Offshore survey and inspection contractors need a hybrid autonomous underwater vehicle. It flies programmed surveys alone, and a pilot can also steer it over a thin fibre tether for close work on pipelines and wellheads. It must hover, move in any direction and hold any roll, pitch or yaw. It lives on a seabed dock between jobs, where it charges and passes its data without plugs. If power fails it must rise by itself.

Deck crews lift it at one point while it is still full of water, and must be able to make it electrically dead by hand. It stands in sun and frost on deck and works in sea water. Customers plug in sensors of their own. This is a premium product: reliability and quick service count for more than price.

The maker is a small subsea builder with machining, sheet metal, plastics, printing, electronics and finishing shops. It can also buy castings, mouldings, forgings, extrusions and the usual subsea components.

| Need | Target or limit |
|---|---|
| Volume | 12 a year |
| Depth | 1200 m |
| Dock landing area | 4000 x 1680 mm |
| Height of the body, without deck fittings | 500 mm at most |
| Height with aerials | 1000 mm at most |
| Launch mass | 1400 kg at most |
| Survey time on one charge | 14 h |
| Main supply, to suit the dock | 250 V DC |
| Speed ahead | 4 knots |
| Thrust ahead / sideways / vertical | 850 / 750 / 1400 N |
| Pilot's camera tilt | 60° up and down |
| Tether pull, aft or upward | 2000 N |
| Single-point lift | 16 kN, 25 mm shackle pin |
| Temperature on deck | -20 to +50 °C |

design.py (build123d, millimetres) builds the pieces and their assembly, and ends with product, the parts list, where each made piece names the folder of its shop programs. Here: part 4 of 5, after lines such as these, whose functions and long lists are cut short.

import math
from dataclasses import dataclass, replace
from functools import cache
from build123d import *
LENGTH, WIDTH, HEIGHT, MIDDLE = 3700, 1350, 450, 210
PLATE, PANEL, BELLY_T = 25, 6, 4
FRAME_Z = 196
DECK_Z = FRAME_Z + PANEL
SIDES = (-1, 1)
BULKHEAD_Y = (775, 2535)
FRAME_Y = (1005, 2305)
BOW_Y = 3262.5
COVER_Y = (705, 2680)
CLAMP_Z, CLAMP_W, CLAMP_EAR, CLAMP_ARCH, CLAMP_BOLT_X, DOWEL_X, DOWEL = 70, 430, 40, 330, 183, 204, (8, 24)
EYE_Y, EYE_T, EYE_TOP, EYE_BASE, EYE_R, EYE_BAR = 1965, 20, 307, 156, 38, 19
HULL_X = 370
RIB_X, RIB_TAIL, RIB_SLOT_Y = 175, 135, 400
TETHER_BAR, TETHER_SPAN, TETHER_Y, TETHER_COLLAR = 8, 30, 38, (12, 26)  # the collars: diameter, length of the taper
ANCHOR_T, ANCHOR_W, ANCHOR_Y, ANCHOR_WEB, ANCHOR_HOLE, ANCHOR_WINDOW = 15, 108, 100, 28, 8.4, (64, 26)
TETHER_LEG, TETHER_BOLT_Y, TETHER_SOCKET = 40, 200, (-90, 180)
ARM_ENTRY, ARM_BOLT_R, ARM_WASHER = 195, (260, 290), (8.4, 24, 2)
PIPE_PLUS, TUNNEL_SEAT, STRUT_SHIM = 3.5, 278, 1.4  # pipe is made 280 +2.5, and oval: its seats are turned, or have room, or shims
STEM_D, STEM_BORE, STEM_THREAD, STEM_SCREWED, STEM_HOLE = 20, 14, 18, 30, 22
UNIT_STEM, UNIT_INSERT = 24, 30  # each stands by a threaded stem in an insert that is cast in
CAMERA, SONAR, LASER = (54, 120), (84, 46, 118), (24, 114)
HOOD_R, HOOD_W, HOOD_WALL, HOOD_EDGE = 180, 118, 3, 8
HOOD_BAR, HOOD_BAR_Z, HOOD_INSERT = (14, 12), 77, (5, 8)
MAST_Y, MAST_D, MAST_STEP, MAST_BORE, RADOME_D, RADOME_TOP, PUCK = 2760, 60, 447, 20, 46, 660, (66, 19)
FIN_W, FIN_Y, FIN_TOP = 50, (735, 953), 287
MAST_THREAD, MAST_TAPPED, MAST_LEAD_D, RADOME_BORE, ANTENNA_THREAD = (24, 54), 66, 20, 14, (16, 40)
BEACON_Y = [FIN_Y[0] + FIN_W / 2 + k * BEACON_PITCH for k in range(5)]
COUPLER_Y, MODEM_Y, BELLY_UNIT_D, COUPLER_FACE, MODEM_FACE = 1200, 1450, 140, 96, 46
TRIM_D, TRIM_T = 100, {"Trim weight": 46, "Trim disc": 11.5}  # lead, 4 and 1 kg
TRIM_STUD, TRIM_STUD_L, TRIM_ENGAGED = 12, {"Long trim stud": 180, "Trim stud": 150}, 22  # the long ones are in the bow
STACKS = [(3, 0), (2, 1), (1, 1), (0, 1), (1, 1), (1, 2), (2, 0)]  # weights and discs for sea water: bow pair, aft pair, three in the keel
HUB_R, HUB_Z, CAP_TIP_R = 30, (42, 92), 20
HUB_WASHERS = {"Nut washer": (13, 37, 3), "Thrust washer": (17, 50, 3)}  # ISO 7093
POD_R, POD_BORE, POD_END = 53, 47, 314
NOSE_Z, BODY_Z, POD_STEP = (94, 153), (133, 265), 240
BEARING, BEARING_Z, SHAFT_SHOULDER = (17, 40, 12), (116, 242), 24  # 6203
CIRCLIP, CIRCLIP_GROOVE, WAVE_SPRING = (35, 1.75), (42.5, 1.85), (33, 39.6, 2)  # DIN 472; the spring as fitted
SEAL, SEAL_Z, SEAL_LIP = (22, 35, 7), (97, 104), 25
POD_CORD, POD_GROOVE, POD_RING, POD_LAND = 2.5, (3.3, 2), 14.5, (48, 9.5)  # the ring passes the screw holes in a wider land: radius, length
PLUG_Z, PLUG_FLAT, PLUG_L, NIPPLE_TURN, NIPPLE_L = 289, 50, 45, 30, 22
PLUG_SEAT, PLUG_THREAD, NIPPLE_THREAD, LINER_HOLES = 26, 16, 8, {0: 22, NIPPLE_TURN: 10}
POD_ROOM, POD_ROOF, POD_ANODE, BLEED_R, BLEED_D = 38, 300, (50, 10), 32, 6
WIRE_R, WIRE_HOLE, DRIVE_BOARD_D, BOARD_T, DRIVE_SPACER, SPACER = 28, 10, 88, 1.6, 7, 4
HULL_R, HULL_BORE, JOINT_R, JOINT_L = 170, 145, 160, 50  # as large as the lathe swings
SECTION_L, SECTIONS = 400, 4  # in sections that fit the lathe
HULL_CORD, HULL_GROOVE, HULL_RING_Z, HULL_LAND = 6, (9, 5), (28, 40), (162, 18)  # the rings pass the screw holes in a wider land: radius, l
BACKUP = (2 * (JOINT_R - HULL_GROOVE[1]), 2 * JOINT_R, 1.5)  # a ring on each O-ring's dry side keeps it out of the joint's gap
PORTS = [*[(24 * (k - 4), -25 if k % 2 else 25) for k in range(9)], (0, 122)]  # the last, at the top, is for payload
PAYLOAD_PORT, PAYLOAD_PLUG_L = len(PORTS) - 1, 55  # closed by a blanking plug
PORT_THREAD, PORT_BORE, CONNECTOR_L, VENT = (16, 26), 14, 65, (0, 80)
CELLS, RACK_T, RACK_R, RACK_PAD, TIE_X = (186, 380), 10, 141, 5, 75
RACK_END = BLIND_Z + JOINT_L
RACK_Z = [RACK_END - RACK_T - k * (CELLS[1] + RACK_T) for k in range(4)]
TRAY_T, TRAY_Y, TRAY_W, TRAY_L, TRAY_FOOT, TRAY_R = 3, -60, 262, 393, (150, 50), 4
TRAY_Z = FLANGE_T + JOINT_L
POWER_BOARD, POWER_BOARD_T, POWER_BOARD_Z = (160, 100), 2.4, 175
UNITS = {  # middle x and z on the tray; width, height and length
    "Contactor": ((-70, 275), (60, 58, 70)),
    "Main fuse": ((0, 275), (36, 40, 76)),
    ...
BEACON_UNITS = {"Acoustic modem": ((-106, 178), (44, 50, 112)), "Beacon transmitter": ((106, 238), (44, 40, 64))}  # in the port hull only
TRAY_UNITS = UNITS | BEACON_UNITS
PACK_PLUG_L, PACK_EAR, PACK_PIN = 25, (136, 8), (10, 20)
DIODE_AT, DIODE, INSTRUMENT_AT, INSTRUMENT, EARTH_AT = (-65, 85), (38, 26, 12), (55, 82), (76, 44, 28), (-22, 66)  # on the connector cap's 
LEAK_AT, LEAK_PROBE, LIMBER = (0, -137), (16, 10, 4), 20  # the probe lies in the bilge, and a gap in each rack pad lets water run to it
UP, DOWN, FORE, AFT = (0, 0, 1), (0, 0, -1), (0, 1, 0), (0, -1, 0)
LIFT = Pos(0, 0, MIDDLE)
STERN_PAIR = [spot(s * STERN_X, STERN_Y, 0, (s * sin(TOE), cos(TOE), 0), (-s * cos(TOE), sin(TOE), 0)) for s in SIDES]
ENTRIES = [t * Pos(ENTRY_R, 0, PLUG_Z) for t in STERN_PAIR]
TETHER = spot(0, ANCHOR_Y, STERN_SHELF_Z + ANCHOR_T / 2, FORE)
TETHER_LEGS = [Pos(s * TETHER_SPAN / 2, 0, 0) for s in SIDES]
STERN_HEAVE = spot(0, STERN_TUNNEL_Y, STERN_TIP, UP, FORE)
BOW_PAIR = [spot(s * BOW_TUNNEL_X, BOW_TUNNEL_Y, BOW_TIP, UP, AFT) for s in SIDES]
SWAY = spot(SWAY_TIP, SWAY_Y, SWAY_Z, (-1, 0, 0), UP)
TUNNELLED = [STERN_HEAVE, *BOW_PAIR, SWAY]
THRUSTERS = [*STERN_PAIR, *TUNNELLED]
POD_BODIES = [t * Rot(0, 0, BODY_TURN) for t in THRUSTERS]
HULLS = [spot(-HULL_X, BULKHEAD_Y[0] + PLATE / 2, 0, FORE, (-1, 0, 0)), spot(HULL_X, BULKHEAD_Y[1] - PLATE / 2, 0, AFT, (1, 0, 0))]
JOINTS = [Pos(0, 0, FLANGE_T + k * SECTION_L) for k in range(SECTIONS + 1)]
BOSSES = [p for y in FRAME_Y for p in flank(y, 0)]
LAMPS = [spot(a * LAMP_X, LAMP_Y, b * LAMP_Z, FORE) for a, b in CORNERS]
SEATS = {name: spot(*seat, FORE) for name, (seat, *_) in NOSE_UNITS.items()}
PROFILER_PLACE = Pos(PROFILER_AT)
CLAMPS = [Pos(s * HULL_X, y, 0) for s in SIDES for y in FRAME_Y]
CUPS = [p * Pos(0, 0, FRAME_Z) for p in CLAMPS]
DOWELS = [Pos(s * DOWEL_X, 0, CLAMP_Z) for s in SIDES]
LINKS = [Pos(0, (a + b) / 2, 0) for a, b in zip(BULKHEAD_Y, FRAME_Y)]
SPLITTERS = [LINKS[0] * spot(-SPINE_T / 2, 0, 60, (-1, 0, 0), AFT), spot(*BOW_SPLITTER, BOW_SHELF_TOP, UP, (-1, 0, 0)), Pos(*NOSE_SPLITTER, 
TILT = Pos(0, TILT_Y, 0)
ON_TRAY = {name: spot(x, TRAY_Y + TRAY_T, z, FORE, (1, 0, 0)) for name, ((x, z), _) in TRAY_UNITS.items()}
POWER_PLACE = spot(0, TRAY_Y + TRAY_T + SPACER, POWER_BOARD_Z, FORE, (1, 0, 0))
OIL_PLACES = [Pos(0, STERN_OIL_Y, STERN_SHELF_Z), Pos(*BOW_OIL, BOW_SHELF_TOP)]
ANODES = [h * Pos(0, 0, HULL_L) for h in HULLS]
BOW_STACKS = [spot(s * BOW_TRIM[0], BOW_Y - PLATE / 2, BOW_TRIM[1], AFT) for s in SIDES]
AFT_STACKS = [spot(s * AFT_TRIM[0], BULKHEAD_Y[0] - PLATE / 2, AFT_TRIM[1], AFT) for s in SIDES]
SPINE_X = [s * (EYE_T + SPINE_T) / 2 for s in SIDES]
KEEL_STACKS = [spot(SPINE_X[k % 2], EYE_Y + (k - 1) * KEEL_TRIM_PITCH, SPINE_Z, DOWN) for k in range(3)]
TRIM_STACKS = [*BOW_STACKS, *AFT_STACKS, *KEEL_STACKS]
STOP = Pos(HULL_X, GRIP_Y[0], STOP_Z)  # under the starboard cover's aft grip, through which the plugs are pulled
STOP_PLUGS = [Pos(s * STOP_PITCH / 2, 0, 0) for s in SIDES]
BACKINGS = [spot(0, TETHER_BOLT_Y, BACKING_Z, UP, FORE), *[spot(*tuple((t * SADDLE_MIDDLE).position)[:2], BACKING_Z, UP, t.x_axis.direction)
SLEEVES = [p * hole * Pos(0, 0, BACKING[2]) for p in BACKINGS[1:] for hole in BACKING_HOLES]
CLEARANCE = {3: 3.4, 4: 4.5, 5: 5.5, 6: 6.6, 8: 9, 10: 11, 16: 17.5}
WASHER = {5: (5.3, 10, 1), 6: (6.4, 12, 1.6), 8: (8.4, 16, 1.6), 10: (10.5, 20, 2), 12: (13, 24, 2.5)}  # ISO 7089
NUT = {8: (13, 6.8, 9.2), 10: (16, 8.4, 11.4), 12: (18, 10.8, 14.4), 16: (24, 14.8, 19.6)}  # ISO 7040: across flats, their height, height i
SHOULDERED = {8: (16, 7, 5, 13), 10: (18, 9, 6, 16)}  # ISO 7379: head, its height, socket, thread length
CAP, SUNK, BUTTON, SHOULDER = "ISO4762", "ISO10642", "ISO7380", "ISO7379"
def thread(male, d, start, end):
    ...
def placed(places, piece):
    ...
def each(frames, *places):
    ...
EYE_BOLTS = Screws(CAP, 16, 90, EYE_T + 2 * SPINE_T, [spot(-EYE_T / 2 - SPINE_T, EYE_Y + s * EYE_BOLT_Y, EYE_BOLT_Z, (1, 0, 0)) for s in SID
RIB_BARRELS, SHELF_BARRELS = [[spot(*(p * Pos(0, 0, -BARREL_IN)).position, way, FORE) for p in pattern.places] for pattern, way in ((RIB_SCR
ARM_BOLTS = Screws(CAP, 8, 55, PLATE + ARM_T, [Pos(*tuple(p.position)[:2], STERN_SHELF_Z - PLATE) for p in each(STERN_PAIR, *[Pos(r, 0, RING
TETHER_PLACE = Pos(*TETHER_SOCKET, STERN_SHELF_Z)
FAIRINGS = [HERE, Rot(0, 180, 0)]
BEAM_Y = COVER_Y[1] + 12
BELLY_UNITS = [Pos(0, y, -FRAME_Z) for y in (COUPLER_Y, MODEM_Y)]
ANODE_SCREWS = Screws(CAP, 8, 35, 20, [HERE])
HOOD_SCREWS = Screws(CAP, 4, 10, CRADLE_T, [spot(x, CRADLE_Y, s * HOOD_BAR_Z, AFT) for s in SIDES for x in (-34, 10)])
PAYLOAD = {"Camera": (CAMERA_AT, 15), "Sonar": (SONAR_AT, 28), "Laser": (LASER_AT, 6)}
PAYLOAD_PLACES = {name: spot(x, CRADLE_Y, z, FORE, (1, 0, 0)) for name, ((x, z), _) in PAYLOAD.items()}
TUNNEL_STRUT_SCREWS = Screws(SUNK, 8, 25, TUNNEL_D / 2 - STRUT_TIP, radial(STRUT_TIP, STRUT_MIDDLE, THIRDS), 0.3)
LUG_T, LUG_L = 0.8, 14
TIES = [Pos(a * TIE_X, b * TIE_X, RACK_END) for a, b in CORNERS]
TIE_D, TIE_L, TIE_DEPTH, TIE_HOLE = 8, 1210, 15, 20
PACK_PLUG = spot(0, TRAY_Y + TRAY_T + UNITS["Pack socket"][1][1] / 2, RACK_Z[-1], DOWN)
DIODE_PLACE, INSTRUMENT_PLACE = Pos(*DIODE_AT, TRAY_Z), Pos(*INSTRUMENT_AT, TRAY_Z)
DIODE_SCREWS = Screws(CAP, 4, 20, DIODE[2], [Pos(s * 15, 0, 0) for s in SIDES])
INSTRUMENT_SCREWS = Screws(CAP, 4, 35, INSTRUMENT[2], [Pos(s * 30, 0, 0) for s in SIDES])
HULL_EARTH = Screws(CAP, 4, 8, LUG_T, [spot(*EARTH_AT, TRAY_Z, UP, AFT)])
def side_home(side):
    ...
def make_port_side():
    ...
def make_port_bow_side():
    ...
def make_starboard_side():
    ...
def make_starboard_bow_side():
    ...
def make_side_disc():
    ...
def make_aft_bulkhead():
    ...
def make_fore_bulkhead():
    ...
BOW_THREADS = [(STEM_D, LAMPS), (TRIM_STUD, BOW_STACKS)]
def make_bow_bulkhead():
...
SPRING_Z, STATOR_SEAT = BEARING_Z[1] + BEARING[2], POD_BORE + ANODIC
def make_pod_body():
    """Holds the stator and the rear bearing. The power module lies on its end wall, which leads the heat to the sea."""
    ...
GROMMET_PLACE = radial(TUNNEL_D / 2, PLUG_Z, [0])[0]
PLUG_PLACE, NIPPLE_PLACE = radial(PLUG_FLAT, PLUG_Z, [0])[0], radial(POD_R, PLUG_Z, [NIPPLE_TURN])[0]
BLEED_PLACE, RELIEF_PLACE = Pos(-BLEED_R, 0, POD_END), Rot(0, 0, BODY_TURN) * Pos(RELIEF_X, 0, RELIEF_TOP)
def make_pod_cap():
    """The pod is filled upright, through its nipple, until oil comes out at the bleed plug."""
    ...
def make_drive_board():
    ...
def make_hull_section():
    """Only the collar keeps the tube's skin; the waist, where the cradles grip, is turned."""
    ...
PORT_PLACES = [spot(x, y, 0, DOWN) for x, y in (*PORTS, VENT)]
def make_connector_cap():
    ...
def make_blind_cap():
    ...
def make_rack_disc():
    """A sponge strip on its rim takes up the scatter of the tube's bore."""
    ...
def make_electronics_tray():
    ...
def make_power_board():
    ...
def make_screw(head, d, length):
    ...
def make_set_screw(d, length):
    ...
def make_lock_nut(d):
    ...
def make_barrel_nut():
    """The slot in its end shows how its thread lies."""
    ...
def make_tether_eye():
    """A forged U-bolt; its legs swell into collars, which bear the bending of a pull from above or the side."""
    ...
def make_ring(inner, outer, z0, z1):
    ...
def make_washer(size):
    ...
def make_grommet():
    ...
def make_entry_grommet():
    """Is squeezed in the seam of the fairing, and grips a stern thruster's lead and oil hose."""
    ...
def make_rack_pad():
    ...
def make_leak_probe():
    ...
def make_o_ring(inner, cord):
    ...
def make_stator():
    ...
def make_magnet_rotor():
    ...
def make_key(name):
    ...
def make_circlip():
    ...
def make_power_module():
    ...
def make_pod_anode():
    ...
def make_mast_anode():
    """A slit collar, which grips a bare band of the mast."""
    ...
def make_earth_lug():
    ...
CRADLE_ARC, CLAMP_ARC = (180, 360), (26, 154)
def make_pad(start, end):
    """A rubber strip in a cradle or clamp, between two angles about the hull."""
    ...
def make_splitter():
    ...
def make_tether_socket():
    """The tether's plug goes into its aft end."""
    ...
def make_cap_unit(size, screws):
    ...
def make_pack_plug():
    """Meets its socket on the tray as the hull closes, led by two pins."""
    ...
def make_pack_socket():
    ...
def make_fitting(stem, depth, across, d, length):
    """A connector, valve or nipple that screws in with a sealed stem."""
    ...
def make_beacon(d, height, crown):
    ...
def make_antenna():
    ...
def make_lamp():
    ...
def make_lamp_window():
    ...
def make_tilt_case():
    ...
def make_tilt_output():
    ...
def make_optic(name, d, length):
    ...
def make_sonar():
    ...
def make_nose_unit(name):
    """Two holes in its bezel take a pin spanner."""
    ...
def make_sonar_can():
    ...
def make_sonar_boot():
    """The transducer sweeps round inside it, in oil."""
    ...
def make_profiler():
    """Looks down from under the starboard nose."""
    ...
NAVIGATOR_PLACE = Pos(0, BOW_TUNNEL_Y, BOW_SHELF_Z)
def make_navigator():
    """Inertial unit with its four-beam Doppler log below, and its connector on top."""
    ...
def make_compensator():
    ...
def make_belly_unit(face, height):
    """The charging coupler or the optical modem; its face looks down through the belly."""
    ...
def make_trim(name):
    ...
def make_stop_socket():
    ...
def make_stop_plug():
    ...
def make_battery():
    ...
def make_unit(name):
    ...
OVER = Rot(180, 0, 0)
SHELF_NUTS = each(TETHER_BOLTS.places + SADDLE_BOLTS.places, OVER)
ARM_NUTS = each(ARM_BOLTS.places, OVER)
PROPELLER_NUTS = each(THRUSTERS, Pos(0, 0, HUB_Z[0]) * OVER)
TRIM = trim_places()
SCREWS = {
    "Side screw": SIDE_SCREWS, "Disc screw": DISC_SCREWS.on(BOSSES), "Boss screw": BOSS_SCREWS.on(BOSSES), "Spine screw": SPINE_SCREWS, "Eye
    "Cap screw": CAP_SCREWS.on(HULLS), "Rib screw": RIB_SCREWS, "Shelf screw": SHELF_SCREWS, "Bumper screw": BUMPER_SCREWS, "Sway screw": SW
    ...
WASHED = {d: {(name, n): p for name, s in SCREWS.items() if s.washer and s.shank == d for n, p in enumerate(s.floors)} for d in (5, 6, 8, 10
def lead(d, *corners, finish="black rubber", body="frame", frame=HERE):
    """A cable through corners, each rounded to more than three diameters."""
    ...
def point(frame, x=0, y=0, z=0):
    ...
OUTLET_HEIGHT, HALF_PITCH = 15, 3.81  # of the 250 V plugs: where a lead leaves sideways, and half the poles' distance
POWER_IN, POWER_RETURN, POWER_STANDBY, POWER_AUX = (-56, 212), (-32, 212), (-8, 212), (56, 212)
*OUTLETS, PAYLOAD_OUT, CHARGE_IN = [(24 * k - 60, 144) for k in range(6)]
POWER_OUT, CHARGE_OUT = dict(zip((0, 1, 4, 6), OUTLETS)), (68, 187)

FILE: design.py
def hull_wiring(hull):
    deck, board, bus, port = TRAY_Y + TRAY_T, TRAY_Y + TRAY_T + SPACER + POWER_BOARD_T, CELLS[0] / 2 + 13, hull is HULLS[0]
    top = {name: deck + size[1] for name, (_, size) in TRAY_UNITS.items()}
    pack, plug, socket = RACK_Z[-1] + RACK_T + 60, RACK_Z[-1] - PACK_PLUG_L / 2, UNITS["Pack socket"][0][1]
    lug, face = point(HULL_EARTH.places[0], LUG_L, 0, 2), TRAY_Z + INSTRUMENT[2]
    probe = LEAK_AT[0] - LEAK_PROBE[0] / 2, LEAK_AT[1], TRAY_Z + LEAK_PROBE[2] / 2

    def hop(d, start, end, over):
        return d, start, (start[0], over, start[2]), (end[0], over, end[2]), end

    def to_port(k):
        return [(*PORTS[k], TRAY_Z + 25), (*PORTS[k], 18)]

    def to_cap(d, start, end):
        return d, start, (start[0], end[1], start[2]), (*end[:2], end[2] + 40), end

    def diode(a, b):
        return point(DIODE_PLACE, a * 8, b * 7, DIODE[2])

    def on_board(terminal):
        return terminal[0], board, terminal[1]

    def on_unit(name, dz):
        x, z = TRAY_UNITS[name][0]
        return x, top[name], z + dz

    def outlet(d, terminal, k):
        return d, *[(terminal[0], board + OUTLET_HEIGHT, terminal[1] - run) for run in (0, 16)], *to_port(k)

    heavy = [
        *[(8, (s * 20, bus, z + RACK_T + 60), (s * 20, bus, z - 60)) for z in RACK_Z[1:3] for s in SIDES],
        *[(8, (s * 20, bus, pack), (s * 20, bus, plug), (s * 20, top["Pack socket"], plug)) for s in SIDES],
        hop(8, (20, top["Pack socket"], socket), (0, top["Main fuse"], 300), 55),
        hop(8, (-20, top["Pack socket"], socket), on_board(POWER_RETURN), 60),
        hop(8, (0, top["Main fuse"], 252), (-70, top["Contactor"], 295), 45),
        to_cap(8, (-82, top["Contactor"], 272), diode(-1, 1)), to_cap(8, on_board(POWER_IN), diode(1, 1)),
        *[outlet(6, terminal, k) for k, terminal in POWER_OUT.items()], outlet(5, PAYLOAD_OUT, PAYLOAD_PORT),
        *[outlet(5, CHARGE_IN, k) for k in ((0, 3) if port else (0,))],
        to_cap(5, on_board(CHARGE_OUT), diode(-1, -1)), to_cap(5, on_board(POWER_STANDBY), diode(1, -1)),
        hop(5, (10, top["Main fuse"], 246), on_board(POWER_STANDBY), 25),
        hop(5, on_board(POWER_AUX), (78, top["Converter"], 290), 5),
        *[hop(4, on_board(terminal), on_unit("Brake chopper", dz), over) for terminal, dz, over in ((POWER_IN, -10, 12), (POWER_RETURN, 10, 18))],
        *[to_cap(3, on_board(terminal), (x, INSTRUMENT_AT[1], face)) for terminal, x in ((POWER_IN, 40), (POWER_RETURN, 48)) if port],
    ]
    light = [
        hop(5, (78, top["Converter"], 400), (15, top["Computer"], 400), 45),
        hop(5, (-60, top["Computer"], 340), (-50, top["Contactor"], 262), 35),
        (4, (0, bus, pack), (0, bus, plug), (0, top["Pack socket"], plug)),
        hop(4, (0, top["Pack socket"], socket), (0, top["Computer"], 415), 35),
        to_cap(4, (26, top["Computer"], 345), (70, INSTRUMENT_AT[1], face)),
        (3, (-100, top["Computer"], 400), (-100, 30, 400), (-124, 30, 330), (-124, 30, 90), (-100, -70, 90), (-60, -122, 82), (-30, *probe[1:]), probe),
        *[(5, (-90 + 13 * k, top["Computer"], 332), (-90 + 13 * k, 70, 332), (PORTS[k][0], 70, 160), (*PORTS[k], 125), to_port(k)[1]) for k in range(len(PORTS)) if port or k != 5],
        *[hop(4, (x, top["Computer"], 360), on_unit(name, 20), 32) for name, x in zip(BEACON_UNITS, (-100, 20)) if port],
        *[(4, on_unit(name, -20), (on_unit(name, -20)[0], 40, on_unit(name, -20)[2]), (PORTS[2][0], 40, 160), (*PORTS[2], 125), to_port(2)[1]) for name in BEACON_UNITS if port],
        *([] if port else [(4, *[(44, INSTRUMENT_AT[1], face + run) for run in (0, 30)], (*PORTS[5], face + 30), to_port(5)[1])]),
    ]
    earth = [
        *[(3, lug, (lug[0], lug[1] - 14, lug[2] + 6), (*PORTS[k], TRAY_Z + 30), to_port(k)[1]) for k in POWER_OUT],
        (3, lug, (lug[0], lug[1] - 14, lug[2] + 6), (lug[0], lug[1] - 14, TRAY_Z + 35), (*PORTS[PAYLOAD_PORT], TRAY_Z + 35), to_port(PAYLOAD_PORT)[1]),
        *([(3, lug, (lug[0], lug[1] - 14, lug[2] + 6), (28, lug[1] - 14, face - 10), (28, INSTRUMENT_AT[1] - INSTRUMENT[1] / 2, face - 10))] if port else []),
    ]
    return [lead(*c, finish=f"{colour} plastic", frame=hull) for colour, some in (("orange", heavy), ("grey", light), ("green", earth)) for c in some]


# ---------------------------------------------------------------- order of assembly
def named(piece, *numbers):
    return [f"{piece}-{n}" for n in numbers or (1,)]


PROPELLERS = ["Port propeller-1", "Starboard propeller-1", *named("Tunnel propeller", 1, 2, 3, 4)]


def share(piece, k, count):
    """The copies that fall to the k-th of several like units."""
    return named(piece, *range(k * count + 1, (k + 1) * count + 1))


def put(copies, way, travel):
    return {"put": copies, "from": [round(v, 6) + 0 for v in way], "travel": travel}


def one_by_one(copies, way, travel):
    return [put([copy], way, travel) for copy in copies]


def group(name, steps):
    return {"group": name, "steps": steps}


def screw_in(name, k=0, of=1):
    """Steps for the k-th share of a screw pattern, one for each direction; washers go first."""
    pattern, washers, screws = SCREWS[name], {}, {}
    count = len(pattern.places) // of
    for n in range(k * count, (k + 1) * count):
        way = tuple(round(v, 6) + 0 for v in pattern.places[n].z_axis.direction)
        screws.setdefault(way, []).append(f"{name}-{n + 1}")
        if pattern.washer:
            washers.setdefault(way, []).append(f"Washer M{pattern.shank}-{list(WASHED[pattern.shank]).index((name, n)) + 1}")
    return [put(copies, way, pattern.wall + pattern.depth + 10) for way, copies in (*washers.items(), *screws.items())]


def nuts_on(*numbers):
    """Washers and lock nuts under the stern shelf."""
    return [put(named("Washer M10", *[len(WASHED[10]) + n for n in numbers]), DOWN, 25), put(named("Shelf nut", *numbers), DOWN, 25)]


def reach_in(name, room=1):
    """Screws in the bays at the hulls' ends come down from above, then along their axis."""
    pattern = SCREWS[name]
    return [{"put": [f"{name}-{n}"], "path": [[round((pattern.length + room) * v) for v in p.z_axis.direction], [0, 0, HEIGHT]]} for n, p in enumerate(pattern.places, 1)]


def stack_on(*stations):
    """A trim station: its stud, the weights, a washer and a lock nut."""
    steps = []
    for k in stations:
        way = TRIM_STACKS[k].z_axis.direction
        lead = [f"{name}-{sum(counts[j] for counts in STACKS[:k]) + n + 1}" for j, name in enumerate(TRIM_T) for n in range(STACKS[k][j])]
        stud, number = ("Long trim stud", k + 1) if k < len(BOW_STACKS) else ("Trim stud", k + 1 - len(BOW_STACKS))
        steps += [put(named(stud, number), way, 30), *one_by_one([*lead, f"Washer M12-{k + 1}", f"Trim nut-{k + 1}"], way, TRIM_STUD_L[stud] - TRIM_ENGAGED + 2)]
    return steps


def shim_struts(k):
    """Fixes the k-th tunnel thruster in its liner."""
    return [put(share("Strut shim", k, 3), -TUNNELLED[k].z_axis.direction, 170), *screw_in("Tunnel strut screw", k, 4), put(named("Grommet", k + 1), TUNNELLED[k].x_axis.direction, 20)]


def thruster_steps(k):
    """Builds thruster k on the bench, with its duct if it has one. The seal sleeve backs the front bearing's inner ring as the shaft is pressed through."""
    frame, n, stern = THRUSTERS[k], k + 1, k < len(STERN_PAIR)
    back, front, out = frame.z_axis.direction, -frame.z_axis.direction, frame.x_axis.direction
    rings, bearings = share("Pod O-ring", k, 2), list(zip(share("Bearing inner ring", k, 2), share("Bearing outer ring", k, 2)))
    steps = [
        group(f"rotor {n}", [{"put": named("Rotor shaft", n)}, put(named("Rotor key", n), out, 15), put(named("Magnet rotor", n), back, 105), put([*bearings[1]], back, 20)]),
        group(f"pod nose {n}", [
            {"put": named("Pod nose", n)}, *one_by_one(share("Shaft seal", k, 2), back, 60), put([*bearings[0]], back, 40), put(named("Circlip", n), back, 30),
            put(named("Seal sleeve", n), front, 30), put([f"@rotor {n}"], back, 145), put(rings[:1], back, 115)]),
        group(f"drive {n}", [{"put": named("Drive board", n)}, put(named("Power module", n), front, 10)]),
        group(f"pod cap {n}", [
            {"put": named("Pod cap", n)}, put(named("Thruster connector", n), out, 20), put(named("Oil nipple", n), (frame * NIPPLE_PLACE).z_axis.direction, 20),
            put(named("Earth lug", n), front, 65), *screw_in("Pod earth screw", k, 6), put(named("Pod anode", n), back, 15), *screw_in("Pod anode screw", k, 6)]),
        group(f"propeller {n}", [{"put": [PROPELLERS[k]]}, put(named("Hub core", n), front, 55)]),
        {"put": named("Pod body", n)}, put(named("Wave spring", n), front, 130), put(named("Stator", n), front, 115), put([f"@pod nose {n}"], front, 130),
        *([put(named("Pod bracket", n), front, 150), *screw_in("Ring screw", k, 2)] if stern else screw_in("Pod screw", k + len(TUNNELLED), 10)),
        put(rings[1:], back, 20), put(share("Drive spacer", k, 3), back, 10), put([f"@drive {n}"], back, 15),
        *screw_in("Module screw", k, 6), *screw_in("Drive board screw", k, 6), put([f"@pod cap {n}"], back, 45), *screw_in("Pod screw", k, 10), put(named("Bleed plug", n), back, 15),
        put(named("Duct spider", n) if stern else named("Tunnel spider", n - 2), front, 105), *screw_in("Spider screw", k, 6),
        put(named("Thrust washer", n), front, 85), put(named("Propeller key", n), out, 15), put([f"@propeller {n}"], front, 90),
        put(named("Nut washer", n), front, 40), put(named("Propeller nut", n), front, 35), put(named("Hub cap", n), front, 35),
        put(named("Set screw", n), (HUB_CAPS[k] * SET_PLACE).z_axis.direction, 25),
    ]
    if stern:
        steps += [put(named("Duct", n), front, 130), *screw_in("Duct strut screw", k, 2), put(named("Duct saddle", n), out, 20), *screw_in("Duct screw", k, 2)]
    return group(f"thruster {n}", steps)


def hull_steps(k):
    """Stacks the batteries on the blind cap, slides the sections over them and closes the hull with its tray, whose socket meets the pack's plug."""
    n, way, up = k + 1, -HULLS[k].z_axis.direction, UP
    discs, modules, sections = share("Rack disc", k, 4), share("Battery module", k, 3), share("Hull section", k, 4)
    rings = [ring for pair in zip(share("Hull O-ring", k, 10), share("Back-up ring", k, 10)) for ring in pair]
    fittings = [*share("Hull connector", 0, 8), "Fibre connector-1"], [*named("Hull connector", *range(9, 16)), "Antenna connector-1", "Depth sensor-1"]
    stack = discs[:1] + [copy for three in zip(modules, discs[1:], share("Rack pad", k, 3)) for copy in three]
    steps = [
        group(f"end cap {n}", [
            {"put": named("Connector cap", n)}, put([f"Diode module-{n}", ("Insulation monitor-1", "Radio unit-1")[k], f"Earth lug-{len(THRUSTERS) + n}", f"Leak probe-{n}"], -way, 20),
            *[step for name in ("Diode screw", "Instrument screw", "Hull earth screw") for step in screw_in(name, k, 2)], *one_by_one(rings[:4], -way, 70),
            put([*fittings[k], *named("Payload connector", n), *named("Relief valve", n)], way, 25)]),
        group(f"electronics {n}", [
            {"put": named("Electronics tray", n)}, put([f"{unit}-{n}" for unit in UNITS], up, 20), *screw_in("Unit screw", k, 2),
            *([] if k else [put([f"{unit}-1" for unit in BEACON_UNITS], up, 20), *screw_in("Modem screw")]),
            put(share("Board spacer", k, 4), up, 10), put(named("Power board", n), up, 10), *screw_in("Power board screw", k, 2),
            put([f"@end cap {n}"], way, 50), *screw_in("Tray screw", k, 2)]),
        *[group(section, [{"put": [section]}, *one_by_one(rings[4 * j + 4:4 * j + 8], -way, 40)]) for j, section in enumerate(sections)],
        {"put": named("Blind cap", n)}, put(share("Tie rod", k, 4), way, 80), *one_by_one(stack, way, TIE_L + 10), put(share("Tie nut", k, 4), way, 30),
        put(named("Pack plug", n), way, 30), *screw_in("Pack screw", k, 2),
    ]
    for j in reversed(range(SECTIONS)):
        steps += [put([f"@{sections[j]}"], way, 100 + j * SECTION_L), *screw_in("Joint screw", 5 * k + j + 1, 10)]
    return group(f"hull {n}", [*steps, put([f"@electronics {n}"], way, 460), *screw_in("Joint screw", 5 * k, 10)])


def assembly_order():
    """The hulls go in last, from above: with covers, strip, upper floats and clamps off they lift out again, and the frame stays whole."""
    port, starboard = (-1, 0, 0), (1, 0, 0)
    stern = [
        group("tether", [{"put": named("Tether anchor")}, put(named("Tether eye"), AFT, TETHER_LEG + 5), *[{"put": named("Tether nut", n), "path": [[0, 13, 0], [0, 0, 20]]} for n in (1, 2)]]),
        {"put": named("Stern shelf")}, put(share("Saddle sleeve", 0, len(SLEEVES)), UP, 40), put(named("Stern rib", 1, 2), FORE, 610), put(named("Stern tunnel"), DOWN, 400),
        put(share("Barrel nut", 0, 4), port, 30), put(share("Barrel nut", 1, 4), starboard, 30),
        put(["@thruster 3"], UP, 350), *shim_struts(0), put(["@tether"], UP, 20), put(named("Tether socket"), UP, 20), put(named("Backing plate", 1), DOWN, 20),
        *screw_in("Tether bolt"), *nuts_on(1, 2, 3, 4), *screw_in("Socket screw"), put(named("Compensator", 1), UP, 200), *screw_in("Compensator screw", 0, 2),
    ]
    bow = [
        {"put": named("Bow shelf")}, put(share("Barrel nut", 1, 8), UP, 30), put(named("Bow tunnel", 1, 2), DOWN, 100), put(["@thruster 4"], UP, 335), put(["@thruster 5"], UP, 335), *shim_struts(1), *shim_struts(2),
        put(named("Mast"), UP, 80), *screw_in("Mast screw"), put(named("Mast anode"), UP, 285), *screw_in("Collar screw"),
        put(["Compensator-2", *named("Splitter", 2, 3)], UP, 80), *screw_in("Compensator screw", 1, 2), *screw_in("Splitter screw", 1, 3), *screw_in("Splitter screw", 2, 3),
        put(named("Bow bulkhead"), FORE, 20), *screw_in("Shelf screw", 1, 2), put(named("Bumper", 1, 2), FORE, 80), *screw_in("Bumper screw"),
        put(["@head"], FORE, 430), *screw_in("Bracket screw"), *stack_on(0, 1), put(named("Navigator"), DOWN, 380), *screw_in("Navigator screw"),
    ]
    head = [
        {"put": named("Tilt bracket")}, put(["Tilt actuator-1", "Tilt output-1"], starboard, 120), *screw_in("Actuator screw"),
        group("payload", [{"put": named("Camera cradle")}, put([f"{name}-1" for name in PAYLOAD], FORE, 20), *screw_in("Payload screw")]),
        put(["@payload"], starboard, 110), *screw_in("Cradle screw"),
        group("hood", [{"put": named("Camera hood")}, put(share("Hood insert", 0, 4), AFT, 15)]), put(["@hood"], FORE, HOOD_R), *screw_in("Hood screw"),
    ]
    return [
        *[thruster_steps(k) for k in range(len(THRUSTERS))], *[hull_steps(k) for k in range(len(HULLS))],
        group("stern", stern), group("head", head), group("bow", bow),
        group("sway", [{"put": named("Sway tunnel")}, put(["@thruster 6"], starboard, 350), *shim_struts(3)]),
        *[group(side, [{"put": named(f"{side} side")}, put(named(f"{side} bow side"), FORE, 20)]) for side in ("Port", "Starboard")],
        group("belly", [
            {"put": named("Belly panel")}, put(["Charging coupler-1", "Optical modem-1"], UP, 20), *screw_in("Belly unit screw"),
            put([*share("Long float", 1, 2), *share("Short float", 1, 4)], UP, 220)]),
        group("beacons", [
            {"put": named("Centre strip")}, put(named("Beacon fin"), UP, 20),
            *one_by_one(["Strobe-1", *named("Radio beacon", 1, 2), *named("Acoustic transducer", 1, 2)], UP, 70), *screw_in("Fin screw")]),
        *[group(f"frame {n}", [
            {"put": named("Cross frame", n)}, put(named("Frame link", n), way, 20), *screw_in("Link screw", n, 4),
            put(named("Cradle pad", n, n + 2), UP, 260), put([*share("Clamp dowel", n - 1, 2), *share("Clamp dowel", n + 1, 2)], UP, 20)]) for n, way in ((1, AFT), (2, FORE))],
        *[group(f"clamp {n}", [{"put": named("Hull clamp", n)}, put(named("Clamp pad", n), DOWN, 110)]) for n in range(1, len(CLAMPS) + 1)],
        {"put": named("Spine", 1)}, put(named("Lifting eye"), starboard, 20), put(named("Spine", 2), starboard, 20), *screw_in("Eye bolt"), put(named("Eye nut", 1, 2), port, 40),
        put(["@frame 1"], AFT, 20), put(["@frame 2"], FORE, 20), *screw_in("Spine screw"), put(named("Splitter", 1), port, 40), *screw_in("Splitter screw", 0, 3),
        put(named("Frame boss", 1, 3), port, 20), put(named("Frame boss", 2, 4), starboard, 20), *screw_in("Boss screw"),
        put(named("Aft bulkhead"), AFT, 20), put(named("Fore bulkhead"), FORE, 20), *screw_in("Link screw", 0, 4), *screw_in("Link screw", 3, 4),
        put(["@stern"], AFT, 120), *screw_in("Rib screw"), put(["@bow"], FORE, 120), *screw_in("Shelf screw", 0, 2), *stack_on(2, 3, 4, 5, 6),
        put(["@sway"], DOWN, 320), *screw_in("Sway screw"),
        *[put(named(name), (0, 0, level), DECK_Z + 20) for name, (_, level) in QUARTERS.items()], *screw_in("Nose screw"), put(named("Lamp stem", 1, 2, 3, 4), FORE, 450),
        *[put([f"Lamp-{n}", f"Lamp window-{n}"], FORE, 120) for n in (1, 2, 3, 4)],
        put(["Imaging sonar-1", "Sonar boot-1"], FORE, 240), *one_by_one([f"{name}-1" for name in SMALL_UNITS], FORE, 150), put(named("Profiler"), FORE, 170), *screw_in("Profiler screw"),
        put(["@thruster 1"], UP, 400), put(["@thruster 2"], UP, 400), put(named("Backing plate", 2, 3), DOWN, 20), *screw_in("Saddle bolt"), *nuts_on(*range(5, len(SHELF_NUTS) + 1)),
        *screw_in("Arm bolt"), put(share("Arm washer", 0, 4), DOWN, 25), put(share("Arm nut", 0, 4), DOWN, 25),
        put(named("Stern fairing", 1), UP, 220), put(named("Entry grommet", 1, 2), DOWN, 220), put(named("Stern fairing", 2), DOWN, 220), *screw_in("Fairing screw"),
        put(["@belly"], DOWN, 220), *screw_in("Belly screw"), *screw_in("Chin screw"), put(named("Deck beam"), UP, 90), *screw_in("Beam screw"),
        put(["@Port"], port, 30), put(named("Wing"), UP, 100), put(["@Starboard"], starboard, 30),
        *[step for name in ("Side screw", "Quarter screw", "Slide screw", "Float screw") for step in screw_in(name)],
        put(named("Side disc", 1, 3), port, 20), put(named("Side disc", 2, 4), starboard, 20), *screw_in("Disc screw"),
        put(named("Foredeck"), UP, 270), *screw_in("Deck screw"), *screw_in("Foredeck screw"), put(named("Radome"), UP, 65), put(named("Satellite antenna"), UP, 45),
        put(["@hull 1"], UP, HEIGHT), put(["@hull 2"], UP, HEIGHT), put(named("Hull shim", 1, 2), UP, HEIGHT), *reach_in("Cap screw"), *reach_in("Blind cap screw"),
        *[{"put": named("Anode", n), "path": [[0, way * 35, 0], [0, 0, HEIGHT]]} for n, way in ((1, 1), (2, -1))], *reach_in("Anode screw", 10),
        put(named("Stop socket"), UP, 120), *screw_in("Stop screw"), put(["Stop plug-1", "Power plug-1"], UP, 90),
        *[put([f"@clamp {n}"], UP, 180) for n in range(1, len(CLAMPS) + 1)], *screw_in("Clamp screw"),
        put([*share("Long float", 0, 2), *share("Short float", 0, 4)], UP, 250), put(named("Crown float", 1, 2), UP, 120), *screw_in("Crown screw"),
        put(["@beacons"], UP, 130), *screw_in("Strip screw"),
        put(named("Hull cover", 1, 2), UP, 120), put(named("Cover cup", 1, 2, 3, 4), UP, 60), *screw_in("Cup screw"),
    ]


if __name__ == "__main__":

    def at(places, piece):
        return placed(each([LIFT], *places), piece)

    def screws(name):
        return SCREWS[name].on([LIFT]).copies()

    def along(*heights):
        return [Pos(0, 0, z) for z in heights]

    bearing_places = each(THRUSTERS, *along(*BEARING_Z))
    hull_rings = each(each(HULLS, *JOINTS), *along(*HULL_RING_Z))
    covers = [Pos(s * HULL_X, sum(COVER_Y) / 2, FRAME_Z) for s in SIDES]
    beacons = [Pos(0, y, FIN_TOP) for y in BEACON_Y]
    assembly = Compound(children=[
        LIFT * side_home(-1) * make_port_side(),  # Port side-1
        LIFT * side_home(-1) * make_port_bow_side(),  # Port bow side-1
        LIFT * side_home(1) * make_starboard_side(),  # Starboard side-1
        LIFT * side_home(1) * make_starboard_bow_side(),  # Starboard bow side-1
        *at(BOSSES, make_side_disc()),  # Side disc
        *at(BOSSES, make_frame_boss()),  # Frame boss
        LIFT * Pos(0, BULKHEAD_Y[0], 0) * make_aft_bulkhead(),  # Aft bulkhead-1
        LIFT * Pos(0, BULKHEAD_Y[1], 0) * make_fore_bulkhead(),  # Fore bulkhead-1
        LIFT * Pos(0, BOW_Y, 0) * make_bow_bulkhead(),  # Bow bulkhead-1
        *at([Pos(0, y, 0) for y in FRAME_Y], make_cross_frame()),  # Cross frame
        *at(CLAMPS, make_hull_clamp()),  # Hull clamp
        *at(each(CLAMPS, Rot(0, -CRADLE_ARC[0], 0)), make_pad(*CRADLE_ARC)),  # Cradle pad
        *at(each(CLAMPS, Rot(0, -CLAMP_ARC[0], 0)), make_pad(*CLAMP_ARC)),  # Clamp pad
        *at(each(each(CLAMPS, *DOWELS), *along(-DOWEL[1] / 2)), make_ring(0, DOWEL[0], 0, DOWEL[1])),  # Clamp dowel
        *at(LINKS, make_frame_link()),  # Frame link
        *at(HULLS, make_hull_shim()),  # Hull shim
        *at([Pos(x, sum(FRAME_Y) / 2, 0) for x in SPINE_X], make_spine()),  # Spine
        LIFT * Pos(0, EYE_Y, 0) * make_lifting_eye(),  # Lifting eye-1
        LIFT * make_wing(),  # Wing-1
        *at(FAIRINGS, make_stern_fairing()),  # Stern fairing
        *at([Pos(s * RIB_X, 0, 0) for s in SIDES], make_stern_rib()),  # Stern rib
        LIFT * make_stern_shelf(),  # Stern shelf-1
        *at(RIB_BARRELS + SHELF_BARRELS, make_barrel_nut()),  # Barrel nut
        LIFT * make_tether_anchor(),  # Tether anchor-1
        LIFT * TETHER * make_tether_eye(),  # Tether eye-1
        *at(each(each([TETHER], *TETHER_LEGS), *along(ANCHOR_WEB)), make_lock_nut(TETHER_BAR)),  # Tether nut
        *at(STERN_PAIR, make_pod_bracket()),  # Pod bracket
        *at(ARM_NUTS, make_washer(ARM_WASHER)),  # Arm washer
        *at(each(ARM_NUTS, *along(ARM_WASHER[2])), make_lock_nut(ARM_BOLTS.d)),  # Arm nut
        *at(STERN_PAIR, make_duct_saddle()),  # Duct saddle
        *at(SLEEVES, make_saddle_sleeve()),  # Saddle sleeve
        *at(BACKINGS, make_backing_plate()),  # Backing plate
        LIFT * STERN_HEAVE * make_stern_tunnel(),  # Stern tunnel-1
        *at(BOW_PAIR, make_bow_tunnel()),  # Bow tunnel
        LIFT * SWAY * make_sway_tunnel(),  # Sway tunnel-1
        LIFT * make_bow_shelf(),  # Bow shelf-1
        LIFT * Pos(0, BEAM_Y, 0) * make_deck_beam(),  # Deck beam-1
        LIFT * make_nose_quarter("Upper port nose"),  # Upper port nose-1
        LIFT * make_nose_quarter("Lower port nose"),  # Lower port nose-1
        LIFT * make_nose_quarter("Upper starboard nose"),  # Upper starboard nose-1
        LIFT * make_nose_quarter("Lower starboard nose"),  # Lower starboard nose-1
        *at(FAIRINGS, make_bumper()),  # Bumper
        *at(LAMPS, make_lamp_stem()),  # Lamp stem
        LIFT * SEATS["Imaging sonar"] * make_sonar_can(),  # Imaging sonar-1
        LIFT * SEATS["Imaging sonar"] * make_sonar_boot(),  # Sonar boot-1
        LIFT * SEATS["Low-light camera"] * make_nose_unit("Low-light camera"),  # Low-light camera-1
        LIFT * SEATS["Stills camera"] * make_nose_unit("Stills camera"),  # Stills camera-1
        LIFT * SEATS["Echo sounder"] * make_nose_unit("Echo sounder"),  # Echo sounder-1
        LIFT * PROFILER_PLACE * make_profiler(),  # Profiler-1
        LIFT * TILT * make_tilt_bracket(),  # Tilt bracket-1
        LIFT * TILT * make_camera_cradle(),  # Camera cradle-1
        LIFT * TILT * make_camera_hood(),  # Camera hood-1
        *at(SCREWS["Hood screw"].places, make_ring(HOOD_SCREWS.d, HOOD_INSERT[0], -HOOD_INSERT[1], 0)),  # Hood insert
        *at(covers, make_hull_cover()),  # Hull cover
        *at(CUPS, make_cover_cup()),  # Cover cup
        LIFT * make_centre_strip(),  # Centre strip-1
        LIFT * make_foredeck(),  # Foredeck-1
        LIFT * make_belly_panel(),  # Belly panel-1
        LIFT * MAST_HOME * make_mast(),  # Mast-1
        LIFT * MAST_HOME * make_radome(),  # Radome-1
        LIFT * make_beacon_fin(),  # Beacon fin-1
        *at(float_places(FOAM_BAYS[1:2]), make_long_float()),  # Long float
        *at(float_places(FOAM_BAYS[::2]), make_short_float()),  # Short float
        *at(covers, make_crown_float()),  # Crown float
        *at(STERN_PAIR, make_duct()),  # Duct
        *at(STERN_PAIR, make_duct_spider()),  # Duct spider
        *at(TUNNELLED, make_tunnel_spider()),  # Tunnel spider
        LIFT * STERN_PAIR[0] * make_port_propeller(),  # Port propeller-1
        LIFT * STERN_PAIR[1] * make_starboard_propeller(),  # Starboard propeller-1
        *at(TUNNELLED, make_tunnel_propeller()),  # Tunnel propeller
        *at(THRUSTERS, make_hub_core()),  # Hub core
        *at(THRUSTERS, make_key("Propeller key")),  # Propeller key
        *at(each(THRUSTERS, *along(WASHER_Z[0])), make_washer(HUB_WASHERS["Nut washer"])),  # Nut washer
        *at(each(THRUSTERS, *along(WASHER_Z[1])), make_washer(HUB_WASHERS["Thrust washer"])),  # Thrust washer

        *at(SCREWS["Tunnel strut screw"].places, make_ring(*WASHER[TUNNEL_STRUT_SCREWS.d][:2], 0, STRUT_SHIM)),  # Strut shim
        *at(HUB_CAPS, make_hub_cap()),  # Hub cap
        *at(each(HUB_CAPS, SET_PLACE * Pos(0, 0, NUT[SHAFT_THREAD][0] / 2 + SET_SCREW[1] - HUB_R)), make_set_screw(*SET_SCREW)),  # Set screw
        *at(THRUSTERS, make_rotor_shaft()),  # Rotor shaft
        *at(THRUSTERS, make_pod_nose()),  # Pod nose
        *at(POD_BODIES, make_pod_body()),  # Pod body
        *at(THRUSTERS, make_pod_cap()),  # Pod cap
        *at(each(POD_BODIES, *along(BODY_Z[1] + DRIVE_SPACER)), make_drive_board()),  # Drive board
        *at(each(POD_BODIES, *along(BODY_Z[1])), make_power_module()),  # Power module
        *at(THRUSTERS, make_stator()),  # Stator
        *at(THRUSTERS, make_magnet_rotor()),  # Magnet rotor
        *at(THRUSTERS, make_key("Rotor key")),  # Rotor key
        *at(bearing_places, make_ring(BEARING[0], 24.4, 0, BEARING[2])),  # Bearing inner ring
        *at(bearing_places, make_ring(24.9, BEARING[1], 0, BEARING[2])),  # Bearing outer ring
        *at(each(THRUSTERS, *along(BEARING_Z[0] + BEARING[2])), make_circlip()),  # Circlip
        *at(each(THRUSTERS, *along(SPRING_Z)), make_washer(WAVE_SPRING)),  # Wave spring
        *at(each(THRUSTERS, *along(*SEAL_Z)), make_ring(SEAL[0], SEAL[1] + 0.04, 0, SEAL[2])),  # Shaft seal
        *at(THRUSTERS, make_ring(BEARING[0], SEAL[0], *SLEEVE_Z)),  # Seal sleeve
        *at(each(THRUSTERS, *along(BODY_Z[0] + POD_RING, POD_STEP + POD_RING)), make_o_ring(2 * (POD_BORE - POD_GROOVE[1]), POD_CORD)),  # Pod O-ring
        *at(each(THRUSTERS, PLUG_PLACE), make_fitting(PLUG_THREAD, 12, 22, 20, PLUG_L)),  # Thruster connector
        *at(each(THRUSTERS, NIPPLE_PLACE), make_fitting(NIPPLE_THREAD, 10, 11, 9, NIPPLE_L)),  # Oil nipple
        *at(each(THRUSTERS, BLEED_PLACE), make_fitting(BLEED_D, 8, 10, 10, 6)),  # Bleed plug
        *at(THRUSTERS, make_pod_anode()),  # Pod anode
        *at(SCREWS["Pod earth screw"].places + SCREWS["Hull earth screw"].places, make_earth_lug()),  # Earth lug
        *at(SCREWS["Drive board screw"].places, make_ring(3.2, 6, 0, DRIVE_SPACER)),  # Drive spacer
        *at(SCREWS["Power board screw"].places, make_ring(3.2, 6, 0, SPACER)),  # Board spacer
        *at(each(HULLS, *JOINTS[:-1]), make_hull_section()),  # Hull section
        *at(HULLS, make_connector_cap()),  # Connector cap
        *at(each(HULLS, JOINTS[-1]), make_blind_cap()),  # Blind cap
        *at(each(hull_rings, *along(-BACKUP[2] / 2)), make_o_ring(2 * (JOINT_R - HULL_GROOVE[1]), HULL_CORD)),  # Hull O-ring
        *at(each(hull_rings, *along(HULL_GROOVE[0] / 2 - BACKUP[2])), make_washer(BACKUP)),  # Back-up ring
        *at(each(HULLS, *along(*RACK_Z)), make_rack_disc()),  # Rack disc
        *at(each(HULLS, *along(*RACK_Z[1:])), make_rack_pad()),  # Rack pad
        *at(each(HULLS, *along(*[z + RACK_T for z in RACK_Z[1:]])), make_battery()),  # Battery module
        *at(each(each(HULLS, *TIES), Pos(0, 0, TIE_DEPTH)), make_ring(0, TIE_D, -TIE_L, 0)),  # Tie rod
        *at(each(each(HULLS, *TIES), Pos(0, 0, RACK_Z[-1] - RACK_END) * OVER), make_lock_nut(TIE_D)),  # Tie nut
        *at(HULLS, make_electronics_tray()),  # Electronics tray
        *at(each(HULLS, POWER_PLACE), make_power_board()),  # Power board
        *at(each(HULLS, ON_TRAY["Contactor"]), make_unit("Contactor")),  # Contactor
        *at(each(HULLS, ON_TRAY["Main fuse"]), make_unit("Main fuse")),  # Main fuse
        *at(each(HULLS, ON_TRAY["Converter"]), make_unit("Converter")),  # Converter
        *at(each(HULLS, ON_TRAY["Computer"]), make_unit("Computer")),  # Computer
        *at(each(HULLS, ON_TRAY["Brake chopper"]), make_unit("Brake chopper")),  # Brake chopper
        LIFT * HULLS[0] * ON_TRAY["Acoustic modem"] * make_unit("Acoustic modem"),  # Acoustic modem-1
        LIFT * HULLS[0] * ON_TRAY["Beacon transmitter"] * make_unit("Beacon transmitter"),  # Beacon transmitter-1
        *at(each(HULLS, ON_TRAY["Pack socket"]), make_pack_socket()),  # Pack socket
        *at(each(HULLS, PACK_PLUG), make_pack_plug()),  # Pack plug
        *at(each(HULLS, DIODE_PLACE), make_cap_unit(DIODE, DIODE_SCREWS)),  # Diode module
        *at(each(HULLS, Pos(*LEAK_AT, TRAY_Z)), make_leak_probe()),  # Leak probe
        LIFT * HULLS[0] * INSTRUMENT_PLACE * make_cap_unit(INSTRUMENT, INSTRUMENT_SCREWS),  # Insulation monitor-1
        LIFT * HULLS[1] * INSTRUMENT_PLACE * make_cap_unit(INSTRUMENT, INSTRUMENT_SCREWS),  # Radio unit-1
        *at(each(HULLS, *PORT_PLACES[:5], *PORT_PLACES[6:9])[:-1], make_fitting(PORT_THREAD[0], 18, 24, 22, CONNECTOR_L)),  # Hull connector
        LIFT * HULLS[0] * PORT_PLACES[5] * make_fitting(PORT_THREAD[0], 18, 24, 20, CONNECTOR_L),  # Fibre connector-1
        LIFT * HULLS[1] * PORT_PLACES[5] * make_fitting(PORT_THREAD[0], 18, 24, 18, CONNECTOR_L),  # Antenna connector-1
        *at(each(HULLS, PORT_PLACES[PAYLOAD_PORT]), make_fitting(PORT_THREAD[0], 18, 24, 22, PAYLOAD_PLUG_L)),  # Payload connector
        *at(each(HULLS, PORT_PLACES[-1]), make_fitting(PORT_THREAD[0], 18, 24, 22, 22)),  # Relief valve
        LIFT * STOP * make_stop_socket(),  # Stop socket-1
        LIFT * STOP * STOP_PLUGS[0] * make_stop_plug(),  # Stop plug-1
        LIFT * STOP * STOP_PLUGS[1] * make_stop_plug(),  # Power plug-1
        LIFT * TETHER_PLACE * make_tether_socket(),  # Tether socket-1
        *at(SPLITTERS, make_splitter()),  # Splitter
        LIFT * MAST_HOME * make_mast_anode(),  # Mast anode-1
        LIFT * HULLS[1] * PORT_PLACES[8] * make_fitting(PORT_THREAD[0], 18, 24, 24, 50),  # Depth sensor-1
        *at(ANODES, make_ring(CLEARANCE[8], 110, 0, ANODE_SCREWS.wall)),  # Anode
        *at(LAMPS, make_lamp()),  # Lamp
        *at(LAMPS, make_lamp_window()),  # Lamp window
        LIFT * TILT * make_tilt_case(),  # Tilt actuator-1
        LIFT * TILT * make_tilt_output(),  # Tilt output-1
        LIFT * TILT * PAYLOAD_PLACES["Camera"] * make_optic("Camera", *CAMERA),  # Camera-1
        LIFT * TILT * PAYLOAD_PLACES["Laser"] * make_optic("Laser", *LASER),  # Laser-1
        LIFT * TILT * PAYLOAD_PLACES["Sonar"] * make_sonar(),  # Sonar-1
        LIFT * NAVIGATOR_PLACE * make_navigator(),  # Navigator-1
        *at(OIL_PLACES, make_compensator()),  # Compensator
        LIFT * BELLY_UNITS[0] * make_belly_unit(COUPLER_FACE, 55),  # Charging coupler-1
        LIFT * BELLY_UNITS[1] * make_belly_unit(MODEM_FACE, 120),  # Optical modem-1
        *at(TRIM["Trim weight"], make_trim("Trim weight")),  # Trim weight
        *at(TRIM["Trim disc"], make_trim("Trim disc")),  # Trim disc
        *at(each(BOW_STACKS, *along(TRIM_STUD_L["Long trim stud"] - TRIM_ENGAGED)), make_ring(0, TRIM_STUD, -TRIM_STUD_L["Long trim stud"], 0)),  # Long trim stud
        *at(each(AFT_STACKS + KEEL_STACKS, *along(TRIM_STUD_L["Trim stud"] - TRIM_ENGAGED)), make_ring(0, TRIM_STUD, -TRIM_STUD_L["Trim stud"], 0)),  # Trim stud
        *at(TRIM["top"], make_washer(WASHER[TRIM_STUD])),  # Washer M12
        *at(each(TRIM["top"], *along(WASHER[TRIM_STUD][2])), make_lock_nut(TRIM_STUD)),  # Trim nut
        LIFT * MAST_HOME * Pos(0, 0, RADOME_TOP) * make_antenna(),  # Satellite antenna-1
        LIFT * beacons[0] * make_beacon(44, 32, 20),  # Strobe-1
        *at(beacons[1::2], make_beacon(38, 39, 17)),  # Radio beacon
        *at(beacons[2::2], make_beacon(38, 45, 8)),  # Acoustic transducer
        *at(each(TUNNELLED, GROMMET_PLACE), make_grommet()),  # Grommet
        *at(ENTRIES, make_entry_grommet()),  # Entry grommet
        *at(each(EYE_BOLTS.places, OVER), make_lock_nut(EYE_BOLTS.d)),  # Eye nut
        *at([*WASHED[10].values(), *SHELF_NUTS], make_washer(WASHER[10])),  # Washer M10
        *at(each(SHELF_NUTS, *along(WASHER[10][2])), make_lock_nut(10)),  # Shelf nut
        *at(PROPELLER_NUTS, make_lock_nut(SHAFT_THREAD)),  # Propeller nut
        *at(WASHED[5].values(), make_washer(WASHER[5])),  # Washer M5
        *at(WASHED[6].values(), make_washer(WASHER[6])),  # Washer M6
        *at(WASHED[8].values(), make_washer(WASHER[8])),  # Washer M8
        *screws("Side screw"),  # Side screw
        *screws("Disc screw"),  # Disc screw
        *screws("Boss screw"),  # Boss screw
        *screws("Spine screw"),  # Spine screw
        *screws("Eye bolt"),  # Eye bolt
        *screws("Cap screw"),  # Cap screw
        *screws("Rib screw"),  # Rib screw
        *screws("Shelf screw"),  # Shelf screw
        *screws("Bumper screw"),  # Bumper screw
        *screws("Sway screw"),  # Sway screw
        *screws("Tether bolt"),  # Tether bolt
        *screws("Saddle bolt"),  # Saddle bolt
        *screws("Duct screw"),  # Duct screw
        *screws("Fairing screw"),  # Fairing screw
        *screws("Strip screw"),  # Strip screw
        *screws("Belly screw"),  # Belly screw
        *screws("Deck screw"),  # Deck screw
        *screws("Beam screw"),  # Beam screw
        *screws("Foredeck screw"),  # Foredeck screw
        *screws("Cup screw"),  # Cup screw
        *screws("Mast screw"),  # Mast screw
        *screws("Fin screw"),  # Fin screw
        *screws("Navigator screw"),  # Navigator screw
        *screws("Compensator screw"),  # Compensator screw
        *screws("Belly unit screw"),  # Belly unit screw
        *screws("Stop screw"),  # Stop screw
        *screws("Anode screw"),  # Anode screw
        *screws("Bracket screw"),  # Bracket screw
        *screws("Actuator screw"),  # Actuator screw
        *screws("Cradle screw"),  # Cradle screw
        *screws("Payload screw"),  # Payload screw
        *screws("Pod screw"),  # Pod screw
        *screws("Spider screw"),  # Spider screw
        *screws("Duct strut screw"),  # Duct strut screw
        *screws("Tunnel strut screw"),  # Tunnel strut screw
        *screws("Drive board screw"),  # Drive board screw
        *screws("Joint screw"),  # Joint screw
        *screws("Tray screw"),  # Tray screw
        *screws("Power board screw"),  # Power board screw
        *screws("Unit screw"),  # Unit screw
        *screws("Quarter screw"),  # Quarter screw
        *screws("Slide screw"),  # Slide screw
        *screws("Float screw"),  # Float screw
        *screws("Chin screw"),  # Chin screw
        *screws("Link screw"),  # Link screw
        *screws("Clamp screw"),  # Clamp screw
        *screws("Crown screw"),  # Crown screw
        *screws("Blind cap screw"),  # Blind cap screw
        *screws("Socket screw"),  # Socket screw
        *screws("Splitter screw"),  # Splitter screw
        *screws("Module screw"),  # Module screw
        *screws("Pod anode screw"),  # Pod anode screw
        *screws("Pod earth screw"),  # Pod earth screw
        *screws("Pack screw"),  # Pack screw
        *screws("Collar screw"),  # Collar screw
        *screws("Ring screw"),  # Ring screw
        *screws("Arm bolt"),  # Arm bolt
        *screws("Nose screw"),  # Nose screw
        *screws("Profiler screw"),  # Profiler screw
        *screws("Hood screw"),  # Hood screw
        *screws("Modem screw"),  # Modem screw
        *screws("Diode screw"),  # Diode screw
        *screws("Instrument screw"),  # Instrument screw
        *screws("Hull earth screw"),  # Hull earth screw
    ])

    ALUMINIUM, SHEET, STAINLESS, ACETAL = "aluminium 6061-T6", "aluminium 5052-H32", "stainless steel 316", "acetal (POM)"
    WHITE, BLACK, GREY, YELLOW, RED, MAROON, EPOXY = "#d4d5d8 plastic", "#232325 plastic", "#4b4c54 plastic", "#e9bb3c plastic", "#b23a40 plastic", "#3a222c plastic", "#26272a paint"

    def made(material, finish, *names, **more):
        return {name: {"folder": name.lower().replace(" ", "_"), "material": material, "finish": finish, **more} for name in names}

    def bought(what, finish, grams=None, material=None, threads=None):
        return {key: value for key, value in dict(bought=what, finish=finish, grams=grams, material=material, threads=threads).items() if value}

    def stem(d, depth):
        return [thread(True, d, (0, 0, 0), (0, 0, -depth))]

    def syntactic(part, density, threads=()):
        box = part.bounding_box()
        inserts = [t for t in threads if all(low < v < high for low, v, high in zip(box.min, t["to"], box.max))]
        what = f"syntactic buoyancy module, cast to drawing {'with threaded inserts ' if inserts else ''}and skinned, {density} kg/m3, for 2000 m"
        return bought(what, "#e9bb3c paint", round(part.volume * density / 1e6, -1), None, inserts)

    def screw(s):
        if s.head != SHOULDER:
            return {"bought": f"{s.head} M{s.d}x{s.length}", "material": STAINLESS, "finish": "stainless steel"}
        ends = [(0, 0, -s.length - more) for more in (0, SHOULDERED[s.d][3])]
        return bought(f"shoulder screw ISO 7379 {s.shank} x {s.length}, M{s.d}", "stainless steel", round(make_screw(s.head, s.d, s.length).volume * 0.008), STAINLESS, [thread(True, s.d, *ends)])

    ROTORS = ["port stern", "starboard stern", "stern heave", "port bow heave", "starboard bow heave", "sway"]
    EVERY_POD = range(1, len(THRUSTERS) + 1)
    TILT_UNIT = "subsea rotary actuator 24 V 20 W, worm gear 100:1, encoder, slip ring in its shaft"
    STOP_UNIT = "subsea double switch 24 V 3 A, socket with two pull-out shorting plugs"
    LAMP_UNIT = "subsea LED lamp 24 V 30 W, 3000 m"
    SONAR_UNIT = "scanning imaging sonar 24 V 12 W, 3000 m, M20 stem"
    NOSE_INSERTS = [*[t for s in NOSE_FIXINGS for t in s.threads()], *[thread(False, STEM_D, point(p), point(p, z=-UNIT_INSERT)) for p in SEATS.values()]]
    product = {
        "name": "Twin-hull hybrid autonomous underwater vehicle",
        "yearly": 12,
        "pieces": {
            **made("PP", WHITE, "Port side", "Port bow side", "Starboard side", "Starboard bow side", "Bumper"),
            **made("PP", BLACK, "Stern rib", "Stern shelf", "Bow shelf", "Deck beam", "Stern tunnel", "Bow tunnel", "Sway tunnel"),
            **made("HDPE", GREY, "Wing"),
            **made("phenolic laminate", GREY, "Centre strip", "Foredeck"),
            **made("ASA", BLACK, "Stern fairing"),
            **made("ASA", YELLOW, "Hull cover"),
            **made(ALUMINIUM, EPOXY, "Cross frame", "Frame boss", "Duct", "Duct saddle", "Pod bracket", "Tether anchor", "Duct spider", "Tunnel spider", "Pod nose", "Pod body", "Pod cap"),
            **made(ALUMINIUM, EPOXY, "Fore bulkhead", "Hull clamp", "Frame link", "Tilt bracket", "Hull section", "Connector cap"),
            **made(ALUMINIUM, EPOXY, "Aft bulkhead", threads=[thread(False, TRIM_STUD, *[(p.position.X, s * PLATE / 2, p.position.Z) for s in SIDES]) for p in AFT_STACKS]),
            **made(ALUMINIUM, EPOXY, "Bow bulkhead", threads=[thread(False, d, *[(p.position.X, s * PLATE / 2, p.position.Z) for s in SIDES]) for d, places in BOW_THREADS for p in places]),
            **made(ALUMINIUM, EPOXY, "Spine", threads=[thread(False, TRIM_STUD, point(p), point(p, z=-TRIM_ENGAGED - 4)) for p in KEEL_HOLES]),
            **made(ALUMINIUM, EPOXY, "Blind cap", threads=[thread(False, TIE_D, *[point(JOINTS[-1].inverse() * p, z=z) for z in (0, TIE_DEPTH + 2)]) for p in TIES]),
            **made(ALUMINIUM, "aluminium", "Rack disc"),
            **made(ALUMINIUM, EPOXY, "Mast", threads=[thread(False, MAST_THREAD[0], (0, 0, MAST_STEP), (0, 0, MAST_STEP - MAST_THREAD[1]))]),
            **made(SHEET, EPOXY, "Camera cradle", "Belly panel", "Hull shim"),
            **made(SHEET, "aluminium", "Electronics tray"),
            **made(STAINLESS, "stainless steel", "Side disc", "Lifting eye", "Backing plate", "Saddle sleeve", "Hub core"),
